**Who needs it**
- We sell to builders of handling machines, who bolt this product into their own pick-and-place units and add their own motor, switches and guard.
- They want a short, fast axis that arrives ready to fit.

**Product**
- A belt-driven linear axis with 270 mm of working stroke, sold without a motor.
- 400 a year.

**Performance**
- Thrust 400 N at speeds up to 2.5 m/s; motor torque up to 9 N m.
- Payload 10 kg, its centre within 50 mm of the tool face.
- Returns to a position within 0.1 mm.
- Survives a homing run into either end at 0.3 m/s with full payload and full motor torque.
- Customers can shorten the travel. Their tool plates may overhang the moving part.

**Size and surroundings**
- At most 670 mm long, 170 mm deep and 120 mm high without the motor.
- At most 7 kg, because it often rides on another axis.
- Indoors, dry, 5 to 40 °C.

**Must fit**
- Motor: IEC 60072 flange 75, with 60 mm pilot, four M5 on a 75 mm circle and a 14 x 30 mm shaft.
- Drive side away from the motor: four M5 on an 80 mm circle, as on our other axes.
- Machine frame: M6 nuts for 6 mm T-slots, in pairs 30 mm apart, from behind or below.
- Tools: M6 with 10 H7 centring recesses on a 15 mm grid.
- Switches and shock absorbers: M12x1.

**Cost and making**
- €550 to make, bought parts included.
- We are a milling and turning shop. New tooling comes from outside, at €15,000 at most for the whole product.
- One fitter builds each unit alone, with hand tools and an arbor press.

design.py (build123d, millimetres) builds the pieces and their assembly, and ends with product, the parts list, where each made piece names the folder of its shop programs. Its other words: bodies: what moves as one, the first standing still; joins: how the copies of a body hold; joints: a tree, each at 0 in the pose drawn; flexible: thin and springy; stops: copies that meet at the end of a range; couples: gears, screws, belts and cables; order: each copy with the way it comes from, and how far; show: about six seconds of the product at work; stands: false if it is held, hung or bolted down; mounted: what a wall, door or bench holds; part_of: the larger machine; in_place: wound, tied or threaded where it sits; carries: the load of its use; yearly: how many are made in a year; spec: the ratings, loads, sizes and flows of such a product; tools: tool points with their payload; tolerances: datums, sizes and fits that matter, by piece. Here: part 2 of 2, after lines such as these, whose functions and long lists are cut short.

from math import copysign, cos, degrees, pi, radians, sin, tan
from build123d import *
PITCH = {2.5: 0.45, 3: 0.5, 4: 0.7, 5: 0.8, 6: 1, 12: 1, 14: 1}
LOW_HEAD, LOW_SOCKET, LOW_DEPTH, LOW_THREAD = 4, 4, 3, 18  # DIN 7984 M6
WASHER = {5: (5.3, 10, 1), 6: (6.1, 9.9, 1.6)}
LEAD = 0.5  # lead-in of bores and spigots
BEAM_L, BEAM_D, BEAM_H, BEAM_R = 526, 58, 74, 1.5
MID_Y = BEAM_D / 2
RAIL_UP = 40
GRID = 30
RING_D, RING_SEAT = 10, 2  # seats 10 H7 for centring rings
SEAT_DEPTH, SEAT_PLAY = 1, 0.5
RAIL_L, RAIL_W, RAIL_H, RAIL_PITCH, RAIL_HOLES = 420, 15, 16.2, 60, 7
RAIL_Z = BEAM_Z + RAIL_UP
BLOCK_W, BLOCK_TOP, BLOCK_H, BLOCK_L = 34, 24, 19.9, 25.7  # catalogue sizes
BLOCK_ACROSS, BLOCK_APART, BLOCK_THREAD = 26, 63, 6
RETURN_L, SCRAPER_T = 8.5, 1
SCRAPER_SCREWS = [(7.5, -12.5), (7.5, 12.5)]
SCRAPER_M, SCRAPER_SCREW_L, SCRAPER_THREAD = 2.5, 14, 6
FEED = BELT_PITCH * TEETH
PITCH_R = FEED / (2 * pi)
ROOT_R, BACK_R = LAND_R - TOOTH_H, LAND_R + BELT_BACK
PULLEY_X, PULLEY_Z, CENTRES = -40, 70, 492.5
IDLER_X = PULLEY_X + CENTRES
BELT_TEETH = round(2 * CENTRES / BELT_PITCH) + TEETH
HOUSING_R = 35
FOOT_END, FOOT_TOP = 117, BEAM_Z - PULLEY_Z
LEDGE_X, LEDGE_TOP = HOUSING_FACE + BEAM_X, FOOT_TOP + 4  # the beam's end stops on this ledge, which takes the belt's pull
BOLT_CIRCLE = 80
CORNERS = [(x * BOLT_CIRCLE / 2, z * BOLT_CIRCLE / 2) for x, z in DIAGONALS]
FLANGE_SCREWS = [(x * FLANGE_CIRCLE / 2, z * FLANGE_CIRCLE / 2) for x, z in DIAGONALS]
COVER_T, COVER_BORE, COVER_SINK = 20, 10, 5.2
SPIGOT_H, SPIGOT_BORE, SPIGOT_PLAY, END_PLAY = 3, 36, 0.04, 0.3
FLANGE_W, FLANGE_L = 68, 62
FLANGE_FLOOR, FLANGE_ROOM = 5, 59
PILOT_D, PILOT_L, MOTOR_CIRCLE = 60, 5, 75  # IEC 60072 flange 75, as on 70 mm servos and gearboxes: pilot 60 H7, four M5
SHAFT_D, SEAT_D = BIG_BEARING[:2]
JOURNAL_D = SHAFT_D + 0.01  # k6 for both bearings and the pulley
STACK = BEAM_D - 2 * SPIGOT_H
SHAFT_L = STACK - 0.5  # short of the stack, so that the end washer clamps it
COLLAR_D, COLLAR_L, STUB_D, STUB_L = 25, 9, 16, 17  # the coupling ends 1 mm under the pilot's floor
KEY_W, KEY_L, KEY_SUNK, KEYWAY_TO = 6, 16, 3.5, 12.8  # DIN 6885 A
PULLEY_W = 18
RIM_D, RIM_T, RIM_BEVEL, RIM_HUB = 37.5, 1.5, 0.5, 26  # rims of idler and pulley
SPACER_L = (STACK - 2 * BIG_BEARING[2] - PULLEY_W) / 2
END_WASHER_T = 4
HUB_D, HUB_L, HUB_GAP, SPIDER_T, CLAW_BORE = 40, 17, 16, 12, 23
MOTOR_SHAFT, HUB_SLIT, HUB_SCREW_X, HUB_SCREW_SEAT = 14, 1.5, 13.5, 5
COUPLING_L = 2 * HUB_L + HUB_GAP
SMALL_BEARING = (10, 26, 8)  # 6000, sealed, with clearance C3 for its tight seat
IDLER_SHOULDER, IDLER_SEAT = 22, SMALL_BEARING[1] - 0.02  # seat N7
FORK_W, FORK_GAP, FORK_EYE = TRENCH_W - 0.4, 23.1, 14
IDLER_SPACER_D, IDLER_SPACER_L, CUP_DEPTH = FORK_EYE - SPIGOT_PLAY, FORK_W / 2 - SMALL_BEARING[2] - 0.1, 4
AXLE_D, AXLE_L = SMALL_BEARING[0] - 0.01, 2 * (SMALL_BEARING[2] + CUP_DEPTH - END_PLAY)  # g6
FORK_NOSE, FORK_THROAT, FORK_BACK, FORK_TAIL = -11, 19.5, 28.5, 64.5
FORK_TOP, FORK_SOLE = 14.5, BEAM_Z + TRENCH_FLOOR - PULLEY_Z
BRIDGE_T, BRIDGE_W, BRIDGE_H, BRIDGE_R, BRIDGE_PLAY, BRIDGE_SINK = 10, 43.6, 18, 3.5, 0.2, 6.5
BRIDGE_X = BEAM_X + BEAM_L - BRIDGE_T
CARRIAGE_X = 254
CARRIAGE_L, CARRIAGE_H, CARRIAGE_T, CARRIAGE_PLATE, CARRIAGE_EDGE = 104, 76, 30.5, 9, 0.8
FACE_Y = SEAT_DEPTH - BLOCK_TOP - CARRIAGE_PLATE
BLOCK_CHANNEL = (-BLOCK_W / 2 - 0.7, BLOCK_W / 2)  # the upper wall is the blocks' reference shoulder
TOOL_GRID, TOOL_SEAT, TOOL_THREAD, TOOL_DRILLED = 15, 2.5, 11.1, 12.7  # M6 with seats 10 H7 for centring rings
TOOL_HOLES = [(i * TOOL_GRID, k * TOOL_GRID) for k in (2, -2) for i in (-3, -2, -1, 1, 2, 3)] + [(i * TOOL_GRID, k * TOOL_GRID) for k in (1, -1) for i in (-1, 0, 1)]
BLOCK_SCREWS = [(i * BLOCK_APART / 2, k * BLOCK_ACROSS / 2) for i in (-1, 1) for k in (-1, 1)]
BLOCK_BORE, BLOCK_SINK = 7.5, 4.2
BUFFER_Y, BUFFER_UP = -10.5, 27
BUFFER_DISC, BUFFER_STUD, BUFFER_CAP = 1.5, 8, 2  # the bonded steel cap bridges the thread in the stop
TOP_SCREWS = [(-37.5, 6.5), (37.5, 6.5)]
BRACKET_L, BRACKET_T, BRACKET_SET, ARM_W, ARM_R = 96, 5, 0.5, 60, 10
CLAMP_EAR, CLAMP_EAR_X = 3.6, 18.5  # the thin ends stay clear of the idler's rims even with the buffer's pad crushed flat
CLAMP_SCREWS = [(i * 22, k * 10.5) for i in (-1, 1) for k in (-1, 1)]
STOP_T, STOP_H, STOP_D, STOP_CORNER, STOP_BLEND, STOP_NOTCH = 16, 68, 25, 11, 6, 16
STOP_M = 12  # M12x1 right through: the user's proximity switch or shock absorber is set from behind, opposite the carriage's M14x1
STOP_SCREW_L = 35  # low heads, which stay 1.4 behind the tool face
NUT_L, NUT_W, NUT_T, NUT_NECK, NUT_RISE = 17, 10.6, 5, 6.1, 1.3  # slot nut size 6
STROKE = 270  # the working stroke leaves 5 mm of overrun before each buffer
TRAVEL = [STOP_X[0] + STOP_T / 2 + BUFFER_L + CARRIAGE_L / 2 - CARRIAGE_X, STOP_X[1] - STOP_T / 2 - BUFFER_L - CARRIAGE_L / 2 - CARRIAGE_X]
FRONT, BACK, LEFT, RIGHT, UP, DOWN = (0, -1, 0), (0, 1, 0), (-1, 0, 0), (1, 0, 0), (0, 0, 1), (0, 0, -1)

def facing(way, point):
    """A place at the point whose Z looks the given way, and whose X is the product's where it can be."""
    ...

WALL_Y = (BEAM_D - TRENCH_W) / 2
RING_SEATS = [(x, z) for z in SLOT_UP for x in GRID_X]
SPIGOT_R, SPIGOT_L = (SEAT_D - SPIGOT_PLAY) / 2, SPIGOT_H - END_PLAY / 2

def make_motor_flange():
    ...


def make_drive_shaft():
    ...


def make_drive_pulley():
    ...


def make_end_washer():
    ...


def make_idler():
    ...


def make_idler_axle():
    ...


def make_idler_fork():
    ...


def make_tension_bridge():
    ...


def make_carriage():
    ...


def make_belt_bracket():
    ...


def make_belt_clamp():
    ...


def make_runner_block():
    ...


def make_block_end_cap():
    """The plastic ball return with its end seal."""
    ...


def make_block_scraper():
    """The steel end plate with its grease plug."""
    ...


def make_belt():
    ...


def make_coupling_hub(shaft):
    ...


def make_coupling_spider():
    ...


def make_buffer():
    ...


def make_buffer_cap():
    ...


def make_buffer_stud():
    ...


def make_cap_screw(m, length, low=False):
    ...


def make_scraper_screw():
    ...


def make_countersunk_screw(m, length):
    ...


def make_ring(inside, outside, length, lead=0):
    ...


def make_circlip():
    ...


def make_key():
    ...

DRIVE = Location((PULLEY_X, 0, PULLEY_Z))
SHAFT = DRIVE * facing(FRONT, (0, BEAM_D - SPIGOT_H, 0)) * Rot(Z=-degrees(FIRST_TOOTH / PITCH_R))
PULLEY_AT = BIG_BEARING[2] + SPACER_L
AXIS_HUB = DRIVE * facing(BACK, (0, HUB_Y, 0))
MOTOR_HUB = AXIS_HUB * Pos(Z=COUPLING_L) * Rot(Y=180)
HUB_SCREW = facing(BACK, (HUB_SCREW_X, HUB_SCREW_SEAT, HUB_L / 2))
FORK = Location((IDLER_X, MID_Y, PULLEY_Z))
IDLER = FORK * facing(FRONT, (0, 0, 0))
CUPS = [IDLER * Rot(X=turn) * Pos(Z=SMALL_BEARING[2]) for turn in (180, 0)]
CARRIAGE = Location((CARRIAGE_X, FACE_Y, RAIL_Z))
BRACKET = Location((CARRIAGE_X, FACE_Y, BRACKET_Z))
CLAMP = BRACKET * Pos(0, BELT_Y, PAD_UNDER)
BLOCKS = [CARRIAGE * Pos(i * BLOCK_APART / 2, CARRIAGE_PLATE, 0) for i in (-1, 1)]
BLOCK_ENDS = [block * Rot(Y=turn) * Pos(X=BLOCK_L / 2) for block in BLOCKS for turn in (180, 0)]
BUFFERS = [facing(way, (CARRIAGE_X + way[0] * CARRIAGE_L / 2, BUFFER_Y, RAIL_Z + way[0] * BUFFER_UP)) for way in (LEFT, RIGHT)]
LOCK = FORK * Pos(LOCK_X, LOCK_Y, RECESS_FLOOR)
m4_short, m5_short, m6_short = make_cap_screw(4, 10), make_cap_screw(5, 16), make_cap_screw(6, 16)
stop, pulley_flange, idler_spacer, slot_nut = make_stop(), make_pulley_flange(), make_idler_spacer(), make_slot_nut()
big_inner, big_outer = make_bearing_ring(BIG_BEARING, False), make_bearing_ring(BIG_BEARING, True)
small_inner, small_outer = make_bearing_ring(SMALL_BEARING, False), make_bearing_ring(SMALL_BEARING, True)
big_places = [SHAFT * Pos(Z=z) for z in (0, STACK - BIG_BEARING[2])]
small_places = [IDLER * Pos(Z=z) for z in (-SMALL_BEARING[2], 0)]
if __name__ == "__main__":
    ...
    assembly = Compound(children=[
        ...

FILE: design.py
        *[DRIVE * facing(FRONT, (x, COVER_SINK - COVER_T, z)) * make_cap_screw(5, 25) for x, z in CORNERS],  # Cover screw
        DRIVE * Pos(Y=BEAM_D) * make_motor_flange(),  # Motor flange-1
        *[DRIVE * facing(BACK, (x, BEAM_D + FLANGE_FLOOR, z)) * make_cap_screw(4, 12) for x, z in FLANGE_SCREWS],  # Flange screw
        SHAFT * make_drive_shaft(),  # Drive shaft-1
        SHAFT * Pos(SHAFT_D / 2 - KEY_SUNK, 0, STACK / 2) * make_key(),  # Key-1
        SHAFT * Pos(Z=PULLEY_AT) * make_drive_pulley(),  # Drive pulley-1
        SHAFT * Pos(Z=PULLEY_AT) * Rot(X=180) * pulley_flange,  # Pulley flange-1
        SHAFT * Pos(Z=PULLEY_AT + PULLEY_W) * pulley_flange,  # Pulley flange-2
        *[place * big_inner for place in big_places],  # Drive bearing inner ring
        *[place * big_outer for place in big_places],  # Drive bearing outer ring
        SHAFT * Pos(Z=STACK) * make_end_washer(),  # End washer-1
        SHAFT * Pos(Z=STACK + END_WASHER_T) * m6_short,  # Shaft screw, thread lock-1
        AXIS_HUB * make_coupling_hub(STUB_D),  # Coupling axis hub-1
        AXIS_HUB * Pos(Z=(COUPLING_L - SPIDER_T) / 2) * make_coupling_spider(),  # Coupling spider-1
        MOTOR_HUB * make_coupling_hub(MOTOR_SHAFT),  # Coupling motor hub-1
        *[hub * HUB_SCREW * m5_short for hub in (AXIS_HUB, MOTOR_HUB)],  # Coupling screw
        DRIVE * Pos(Y=MID_Y) * make_belt(),  # Belt-1
        FORK * make_idler_fork(),  # Idler fork-1
        IDLER * make_idler(),  # Idler-1
        *[place * small_inner for place in small_places],  # Idler bearing inner ring
        *[place * small_outer for place in small_places],  # Idler bearing outer ring
        IDLER * Pos(Z=SMALL_BEARING[2]) * make_circlip(),  # Circlip-1
        *[place * idler_spacer for place in CUPS],  # Idler spacer
        IDLER * make_idler_axle(),  # Idler axle-1
        *[place * Pos(Z=IDLER_SPACER_L) * make_countersunk_screw(4, 10) for place in CUPS],  # Axle screw, thread lock
        LOCK * make_ring(*WASHER[5]),  # Fork washer-1
        LOCK * Pos(Z=WASHER[5][2]) * make_cap_screw(5, 35),  # Fork screw-1
        Location((BRIDGE_X, MID_Y, PULLEY_Z)) * make_tension_bridge(),  # Tension bridge-1
        facing(RIGHT, (BRIDGE_X + BRIDGE_T - BRIDGE_SINK, MID_Y, PULLEY_Z)) * m6_short,  # Tension screw-1
        *[place * make_runner_block() for place in BLOCKS],  # Runner block
        *[place * make_block_end_cap() for place in BLOCK_ENDS],  # Block end cap
        *[place * Pos(X=RETURN_L) * make_block_scraper() for place in BLOCK_ENDS],  # Block scraper
        *[place * facing(RIGHT, (RETURN_L + SCRAPER_T, y, z)) * make_scraper_screw() for place in BLOCK_ENDS for y, z in SCRAPER_SCREWS],  # Scraper screw
        CARRIAGE * make_carriage(),  # Carriage-1
        *[CARRIAGE * facing(FRONT, (x, BLOCK_SINK, z)) * m4_short for x, z in BLOCK_SCREWS],  # Block screw, thread lock
        *[place * make_buffer() for place in BUFFERS],  # Buffer
        *[place * make_buffer_cap() for place in BUFFERS],  # Buffer cap
        *[place * make_buffer_stud() for place in BUFFERS],  # Buffer stud, thread lock
        BRACKET * make_belt_bracket(),  # Belt bracket-1
        *[BRACKET * Pos(x, y, BRACKET_T) * m5_short for x, y in TOP_SCREWS],  # Bracket screw, thread lock
        CLAMP * make_belt_clamp(),  # Belt clamp-1
        *[CLAMP * facing(DOWN, (x, y, -CLAMP_EAR)) * make_countersunk_screw(3, 12) for x, y in CLAMP_SCREWS],  # Clamp screw, thread lock
    ])


def copies(name, count):
    return [f"{name}-{i + 1}" for i in range(count)]


def made(name, material="aluminium 6061-T6", finish="anodised aluminium"):
    return {name: {"folder": name.lower().replace(" ", "_"), "material": material, "finish": finish}}


def screw(name):
    return {"bought": name, "finish": "zinc steel"}


def thread(m, start, end, male=False):
    return {"male": male, "d": m, "pitch": PITCH[m], "from": start, "to": end}


def put(names, way, travel):
    return {"put": [names] if isinstance(names, str) else names, "from": way, "travel": travel}


def fit(at, size, **words):
    return {"at": at, "size": size, "ra": 0.8, **words}


def ring_seat(at, position=0.02):
    return fit(at, "H7", d=RING_D, position=position)


def level(at, within=0.05):
    return {"at": at, "place": within}


def bearing(name, number):
    return [f"{name} bearing inner ring-{number}", f"{name} bearing outer ring-{number}"]


GUIDE = "profile rail guide size 15, rail 420 long with two short runner blocks, C 6.7 kN each"
COUPLING = "backlash-free jaw coupling size 19, 17 N m, clamp hubs 16 and 14"
BUFFER = "polyurethane buffer 16 x 10, 85 Shore A, bonded between a steel cap and a stud M5"
HUB_THREAD = [thread(5, [HUB_SCREW_X, -HUB_SLIT / 2, HUB_L / 2], [HUB_SCREW_X, -13, HUB_L / 2])]
BLOCK_PARTS = {"Runner block": 1, "Block end cap": 2, "Block scraper": 2, "Scraper screw": 4}
RUNNERS = [[copy for name, n in BLOCK_PARTS.items() for copy in copies(name, 2 * n)[i * n:(i + 1) * n]] for i in (0, 1)]
BLOCK_THREADS = [thread(4, [0, 0, k * BLOCK_ACROSS / 2], [0, BLOCK_THREAD, k * BLOCK_ACROSS / 2]) for k in (-1, 1)] + [
    thread(SCRAPER_M, [i * BLOCK_L / 2, y, z], [i * (BLOCK_L / 2 - SCRAPER_THREAD), y, z]) for i in (-1, 1) for y, z in SCRAPER_SCREWS]
BUFFER_PARTS = [[f"{name}-{i}" for name in ("Buffer", "Buffer cap", "Buffer stud, thread lock")] for i in (1, 2)]
HUBS = ["Coupling axis hub-1", "Coupling spider-1", "Coupling motor hub-1"]
PAYLOAD, THRUST_N, INPUT_NM = 10, 400, 9  # kg at the tool face, thrust up to 2.5 m/s, and greatest torque at the coupling
PRETENSION_N = round(1000 * INPUT_NM / PITCH_R)  # in each run, so that neither goes slack at the greatest torque
BELT_PULL_N = 2 * PRETENSION_N + 1000 * INPUT_NM / PITCH_R  # the most that both runs put on one wheel
# Tightening: 4.5 N m for M6 in slot nuts, 6.5 N m for the bracket's M5 of grade 12.9
OVERRUN = (TRAVEL[1] - TRAVEL[0] - STROKE) / 2

product = {
    "name": "Belt-driven linear axis module -270",
    "yearly": 400,
    "part_of": "handling machine",
    "stands": False,
    "mounted": ["Beam-1"],
    "pieces": {
        **made("Beam", "aluminium 6063-T6"),
        **made("Drive housing"),
        **made("Bearing cover"),
        **made("Motor flange"),
        **made("Drive shaft", "steel C45", "steel"),
        **made("Drive pulley", finish="aluminium"),
        **made("Pulley flange", finish="aluminium"),
        **made("End washer", "free-cutting steel 11SMnPb30", "zinc steel"),
        **made("Idler", finish="aluminium"),
        **made("Idler axle", "steel C45", "steel"),
        **made("Idler spacer", finish="aluminium"),
        **made("Idler fork"),
        **made("Tension bridge", "steel C45", "zinc steel"),
        **made("Carriage", finish="#8d949d anodised"),
        **made("Belt bracket"),
        **made("Belt clamp", finish="aluminium"),
        **made("Stop"),
        **made("Switch holder"),
        **made("Thrust bar"),
        **made("End cap", "PA6", "black plastic"),
        "Rail": {"bought": GUIDE, "material": "steel", "finish": "#c9ccd0 steel", "grams": 610},
        "Runner block": {"bought": GUIDE, "material": "steel", "finish": "steel", "grams": 85, "threads": BLOCK_THREADS},
        "Block end cap": {"bought": GUIDE, "material": "acetal (POM)", "finish": "black plastic", "grams": 5},
        "Block scraper": {"bought": GUIDE, "material": "stainless steel 304", "finish": "stainless steel", "grams": 3},
        "Scraper screw": {"bought": GUIDE, "material": "steel", "finish": "blackened steel", "grams": 0.6,
                          "threads": [thread(SCRAPER_M, [0, 0, 0], [0, 0, -SCRAPER_SCREW_L], True)]},
        "Rail plug": {"bought": "plastic plug for the holes of a size 15 rail", "material": "acetal (POM)", "finish": "black plastic", "grams": 0.1},
        "Belt": {"bought": f"endless toothed belt 16 AT5, 5 mm pitch, {BELT_TEETH} teeth, polyurethane with wound steel cords", "material": "TPU", "finish": "black rubber", "grams": 58},
        "Drive bearing inner ring": {"bought": "BEARING 6004"},
        "Drive bearing outer ring": {"bought": "BEARING 6004"},
        "Idler bearing inner ring": {"bought": "BEARING 6000"},
        "Idler bearing outer ring": {"bought": "BEARING 6000"},
        "Coupling axis hub": {"bought": COUPLING, "material": "aluminium", "finish": "aluminium", "grams": 55, "threads": HUB_THREAD},
        "Coupling motor hub": {"bought": COUPLING, "material": "aluminium", "finish": "aluminium", "grams": 57, "threads": HUB_THREAD},
        "Coupling spider": {"bought": COUPLING, "material": "TPU", "finish": "red plastic", "grams": 9},
        "Coupling screw": screw("ISO4762 M5x16"),
        "Buffer": {"bought": BUFFER, "material": "TPU", "finish": "black rubber", "grams": 1.6},
        "Buffer cap": {"bought": BUFFER, "material": "steel", "finish": "blackened steel", "grams": 3},
        "Buffer stud, thread lock": {"bought": BUFFER, "material": "steel", "finish": "blackened steel", "grams": 4, "threads": [thread(5, [0, 0, 0], [0, 0, -BUFFER_STUD], True)]},
        "Slot nut": {"bought": "slot nut M6 for T-slot size 6", "material": "steel", "finish": "zinc steel", "grams": 6,
                     "threads": [thread(6, [0, 0, NUT_RISE], [0, 0, -NUT_T])]},
        "Centring ring": {"bought": "centring ring 10 h6 for M6", "material": "steel", "finish": "steel", "grams": 1.3},
        "Key": {"bought": "parallel key DIN 6885 A 6x6x16", "material": "steel C45", "finish": "steel", "grams": 4},
        "Circlip": {"bought": "circlip DIN 472 26x1.2", "material": "spring steel", "finish": "blackened steel", "grams": 1.6, "flexible": True},
        "Foot pin": {"bought": "slotted spring pin ISO 8752 6x16", "material": "spring steel", "finish": "blackened steel", "grams": 2.2},
        "Stop washer": {"bought": "lock washer DIN 7980 M6", "material": "steel", "finish": "zinc steel", "grams": 0.6},
        "Fork washer": {"bought": "ISO7089 M5"},
        "Rail screw": screw("ISO4762 M4x20"),
        "Block screw, thread lock": screw("ISO4762 M4x10"),
        "Holder screw": screw("ISO4762 M4x12"),
        "Flange screw": screw("ISO4762 M4x12"),
        "Bracket screw, thread lock": screw("ISO4762 M5x16"),
        "Cover screw": screw("ISO4762 M5x25"),
        "Fork screw": screw("ISO4762 M5x35"),
        "Foot screw": screw("ISO4762 M6x16"),
        "Shaft screw, thread lock": screw("ISO4762 M6x16"),
        "Tension screw": screw("ISO4762 M6x16"),
        "Stop screw": {**screw(f"low-head socket screw DIN 7984 M6x{STOP_SCREW_L}, 8.8"), "material": "steel", "grams": 9,
                       "threads": [thread(6, [0, 0, LOW_THREAD - STOP_SCREW_L], [0, 0, -STOP_SCREW_L], True)]},
        "Axle screw, thread lock": screw("ISO10642 M4x10"),
        "Clamp screw, thread lock": screw("ISO10642 M3x12"),
        "Thrust set screw, thread lock": {"bought": "ISO4026 M4x8"},
    },
    # The axis is sold bare: motor, brake, encoder, switches and their cables belong to the machine that it goes into.
    # So does the guard: belt, idler and the gaps at the stops lie open.
    "bodies": {
        "frame": ["Beam-1"],
        "carriage": ["Carriage-1", *RUNNERS[0], *RUNNERS[1], *copies("Block screw, thread lock", 4), *BUFFER_PARTS[0], *BUFFER_PARTS[1],
                     "Belt bracket-1", *copies("Bracket screw, thread lock", 2), "Belt clamp-1", *copies("Clamp screw, thread lock", 4)],
        "pulley": ["Drive shaft-1", "Key-1", "Drive pulley-1", *copies("Pulley flange", 2), *copies("Drive bearing inner ring", 2),
                   "End washer-1", "Shaft screw, thread lock-1", *HUBS, *copies("Coupling screw", 2)],
        "idler": ["Idler-1", *copies("Idler bearing outer ring", 2), "Circlip-1"],
    },
    "joins": [
        *[[plug, "Rail-1", "press"] for plug in copies("Rail plug", RAIL_HOLES)],
        *[[pin, "Drive housing-1", "press"] for pin in copies("Foot pin", 2)],
        *[[ring, "Drive shaft-1", "press"] for ring in copies("Drive bearing inner ring", 2)],
        *[[ring, "Idler-1", "press"] for ring in copies("Idler bearing outer ring", 2)],
        ["Circlip-1", "Idler-1", "snap"],
        ["Coupling axis hub-1", "Drive shaft-1", "clamp"],
        ["End cap-1", "Beam-1", "snap"],
    ],
    "joints": [
        {"name": "travel", "type": "slide", "on": "frame", "moves": "carriage", "at": [CARRIAGE_X, -RAIL_H / 2, RAIL_Z], "axis": RIGHT, "range": TRAVEL},
        {"name": "pulley", "type": "hinge", "on": "frame", "moves": "pulley", "at": [PULLEY_X, MID_Y, PULLEY_Z], "axis": BACK,
         "range": [end * 360 / FEED for end in TRAVEL]},  # the buffers end it, through the belt
        {"name": "idler", "type": "hinge", "on": "frame", "moves": "idler", "at": [IDLER_X, MID_Y, PULLEY_Z], "axis": BACK},
    ],
    "stops": [
        {"joint": "travel", "at": TRAVEL[0], "between": ["Buffer cap-1", "Stop-1"]},
        {"joint": "travel", "at": TRAVEL[1], "between": ["Buffer cap-2", "Stop-2"]},
    ],
    "couples": [
        {"follows": "travel", "drive": "pulley", "ratio": FEED / 360, "between": ["Drive pulley-1", "Belt clamp-1"], "belt": "Belt-1"},
        {"follows": "idler", "drive": "pulley", "between": ["Idler-1", "Drive pulley-1"], "belt": "Belt-1"},
    ],
    "tools": [{"on": "Carriage-1", "at": [CARRIAGE_X, FACE_Y, RAIL_Z], "payload_kg": PAYLOAD}],
    "order": [
        put("Beam-1", UP, 100),
        put(copies("Slot nut", 8), LEFT, BEAM_L),
        put("Thrust bar-1", LEFT, 40),
        put("Rail-1", FRONT, 30),
        put(copies("Rail screw", RAIL_HOLES), FRONT, 40),
        put(copies("Rail plug", RAIL_HOLES), FRONT, 20),
        put(RUNNERS[0], LEFT, RAIL_L / 2),
        put(RUNNERS[1], RIGHT, RAIL_L / 2 + BLOCK_APART),
        {"group": "slide", "steps": [
            put("Carriage-1", FRONT, 40),
            put(BUFFER_PARTS[0], LEFT, 15),
            put(BUFFER_PARTS[1], RIGHT, 15)]},
        put("@slide", FRONT, 30),
        put(copies("Block screw, thread lock", 4), FRONT, 20),
        {"group": "shaft", "steps": [
            put("Drive shaft-1", FRONT, 90),
            put(bearing("Drive", 1), FRONT, 60),
            put("Pulley flange-1", FRONT, 50),
            put("Key-1", tuple(SHAFT.x_axis.direction), 20),
            put("Drive pulley-1", FRONT, 45),
            put("Pulley flange-2", FRONT, 25),
            put(bearing("Drive", 2), FRONT, 20),
            put("End washer-1", FRONT, 10),
            put("Shaft screw, thread lock-1", FRONT, 25)]},
        {"group": "coupling", "steps": [
            put(HUBS, BACK, 60),
            put(copies("Coupling screw", 2), DOWN, 35)]},
        {"group": "roller", "steps": [
            put("Idler-1", FRONT, 25),
            put(bearing("Idler", 1), FRONT, 25),
            put(bearing("Idler", 2), FRONT, 20),
            put("Circlip-1", FRONT, 10)]},
        {"group": "axle", "steps": [
            put("Idler axle-1", BACK, 30),
            put("Idler spacer-2", FRONT, 10),
            put("Axle screw, thread lock-2", FRONT, 15)]},
        # The bracket is clamped to the belt on the bench, where the driver has a free way to the clamp's screws.
        {"group": "bracket", "steps": [
            put("Belt bracket-1", UP, 20),
            {"put": ["Belt-1"], "in_place": "threaded"},
            {"put": ["Belt clamp-1"], "path": [[0, 0, -5], [0, -40, 0]]},
            put(copies("Clamp screw, thread lock", 4), DOWN, 20)]},
        # The whole drive is built beside the beam: one end of the loop opens in the housing for the shaft, the other takes the idler.
        {"group": "drive", "steps": [
            put("Drive housing-1", UP, 110),
            put("@bracket", RIGHT, 70),
            put("@shaft", BACK, 80),
            put("Motor flange-1", BACK, 40),
            put(copies("Flange screw", 4), BACK, 80),
            put("@coupling", BACK, 65),
            put("Bearing cover-1", FRONT, 25),
            put(copies("Cover screw", 4), FRONT, 35),
            put("@roller", FRONT, 30),
            put("Idler fork-1", RIGHT, 40),
            put("@axle", FRONT, 35),
            put("Idler spacer-1", BACK, 15),
            put("Axle screw, thread lock-1", BACK, 15)]},
        {"put": ["@drive"], "path": [[-80, 0, 0], [0, 0, 110]]},  # lowered into the trench, then pushed along it until the ledge meets the beam
        put(copies("Foot pin", 2), DOWN, 25),
        put(copies("Foot screw", 4), DOWN, 25),
        put("Thrust set screw, thread lock-1", FRONT, 15),
        put("Switch holder-1", FRONT, 15),
        put("Holder screw-1", FRONT, 25),
        put("Tension bridge-1", RIGHT, 20),
        put(copies("Bracket screw, thread lock", 2), UP, 25),
        put("Tension screw-1", RIGHT, 35),  # drawn up until the longest free run, carriage at the right end, sounds about 117 Hz
        put("Fork washer-1", UP, 25),
        put("Fork screw-1", UP, 60),
        put(copies("Centring ring", 4), FRONT, 25),
        put(copies("Stop", 2), FRONT, 25),
        put(copies("Stop washer", 4), FRONT, 10),
        put(copies("Stop screw", 4), FRONT, 45),
        put("End cap-1", RIGHT, 25),
    ],
    "show": [
        {"move": {"pulley": (TRAVEL[0] + OVERRUN) * 360 / FEED}, "seconds": 1.2},
        {"move": {"pulley": (TRAVEL[1] - OVERRUN) * 360 / FEED}, "seconds": 1.8},
        {"move": {"pulley": (TRAVEL[0] + OVERRUN) * 360 / FEED}, "seconds": 1.8},
        {"move": {"pulley": 0}, "seconds": 1.2},
    ],
    "tolerances": {
        "Beam": {"datums": [[BEAM_L / 2, BEAM_D, RAIL_UP], [BEAM_L / 2, MID_Y, 0], [0, WALL_Y / 2, RAIL_UP]],
                 "features": [level([BEAM_L / 2 + GRID / 2, SEAT_DEPTH, RAIL_UP], 0.03), level([BEAM_L / 2, SEAT_DEPTH / 2, RAIL_UP - RAIL_W / 2], 0.03),
                              *[ring_seat([x, RING_SEAT / 2, z], 0.05) for x, z in RING_SEATS]]},
        "Stop": {"datums": [[0, 0, BUFFER_UP], [STOP_T / 2, -STOP_D / 2, GRID / 2]],
                 "features": [ring_seat([0, -RING_SEAT / 2, k * GRID / 2]) for k in (-1, 1)]},
        "Carriage": {"datums": [[0, CARRIAGE_PLATE, 0], [0, CARRIAGE_T / 2, BLOCK_CHANNEL[1]], [CARRIAGE_L / 2, CARRIAGE_PLATE / 2, 0]],
                     "features": [level([0, 0, 0], 0.03), *[ring_seat([x, TOOL_SEAT / 2, z]) for x, z in TOOL_HOLES]]},
        "Drive housing": {"datums": [[0, 0, -HOUSING_R], [0, LEAD + 1, 0], [FOOT_END - 1, MID_Y, FOOT_TOP]],
                          "features": [fit([0, LEAD + 1, 0], "H7"), level([0, BEAM_D, -HOUSING_R]), level([LEDGE_X, MID_Y, LEDGE_TOP - 1], 0.1)]},
        "Bearing cover": {"datums": [[0, 0, SEAT_D / 2 + 5], [0, 1, SPIGOT_R]], "features": [level([0, SPIGOT_L, SPIGOT_BORE / 2 + 1])]},
        "Motor flange": {"datums": [[0, 0, SEAT_D / 2 + 5], [0, -1, SPIGOT_R]],
                         "features": [level([0, -SPIGOT_L, SPIGOT_BORE / 2 + 1]), fit([0, FLANGE_L - PILOT_L / 2, PILOT_D / 2], "H7", position=0.05)]},
        "Drive shaft": {"datums": [[0, COLLAR_D / 2 - 1, 0], [0, JOURNAL_D / 2, 5]],
                        "features": [fit([0, JOURNAL_D / 2, 5], [-0.008, 0.005]), fit([0, STUB_D / 2, -COLLAR_L - 5], "h7", position=0.03),
                                     level([0, JOURNAL_D / 2 - 2, SHAFT_L], 0.1)]},
        "Drive pulley": {"datums": [[0, ROOT_R - 2, 0], [-SHAFT_D / 2, 0, PULLEY_W / 2]],
                         "features": [fit([-SHAFT_D / 2, 0, PULLEY_W / 2], "H7"), level([0, ROOT_R - 2, PULLEY_W], 0.03)]},
        "Pulley flange": {"datums": [[0, RIM_HUB / 2, 0]], "features": [level([0, RIM_HUB / 2 - 1, SPACER_L], 0.03)]},
        "Idler": {"datums": [[0, IDLER_SEAT / 2, 0], [0, IDLER_SHOULDER / 2 + 1, -SMALL_BEARING[2]]], "features": [fit([0, IDLER_SEAT / 2, 0], [-0.008, 0.013])]},
        "Idler axle": {"features": [fit([0, AXLE_D / 2, 0], [-0.004, 0.005])]},
        "Idler spacer": {"datums": [[0, IDLER_SPACER_D / 2 - 1, 0], [0, SMALL_BEARING[0] / 2, CUP_DEPTH / 2]],
                         "features": [fit([0, SMALL_BEARING[0] / 2, CUP_DEPTH / 2], "H7"), fit([0, IDLER_SPACER_D / 2, CUP_DEPTH], "h7", position=0.02),
                                      level([0, IDLER_SPACER_D / 2 - 1, IDLER_SPACER_L])]},
        "Idler fork": {"datums": [[FORK_BACK, -FORK_W / 2, FORK_SOLE / 2]],
                       "features": [level([FORK_BACK, FORK_W / 2, FORK_SOLE / 2]), *[level([0, k * FORK_GAP / 2, FORK_SOLE / 2]) for k in (-1, 1)],
                                    *[fit([0, k * (FORK_GAP + FORK_W) / 4, FORK_EYE / 2], "H7") for k in (-1, 1)]]},
    },
    "carries": [{"on": ["Carriage-1"], "newtons": 10 * PAYLOAD}],
    "spec": {
        "grams": 6200,
        "mates": [["Drive housing-1", f"PCD {BOLT_CIRCLE}"], ["Motor flange-1", f"PCD {MOTOR_CIRCLE}"], ["Stop-1", f"M{STOP_M}x{PITCH[STOP_M]}"]],
        "work": [{"drive": "pulley", "by": "motor", "out": "travel", "travel": STROKE, "newtons": THRUST_N, "rated": 1000 * INPUT_NM}],
        "loads": [{"joint": "pulley", "newton_metres": INPUT_NM},
                  {"on": "Drive pulley-1", "newtons": round(BELT_PULL_N), "way": RIGHT, "at": [PULLEY_X, MID_Y, PULLEY_Z]},
                  {"on": "Idler-1", "newtons": round(BELT_PULL_N), "way": LEFT, "at": [IDLER_X, MID_Y, PULLEY_Z]},
                  {"on": "Belt clamp-1", "newtons": round(1000 * INPUT_NM / PITCH_R), "way": RIGHT}],
    },
}
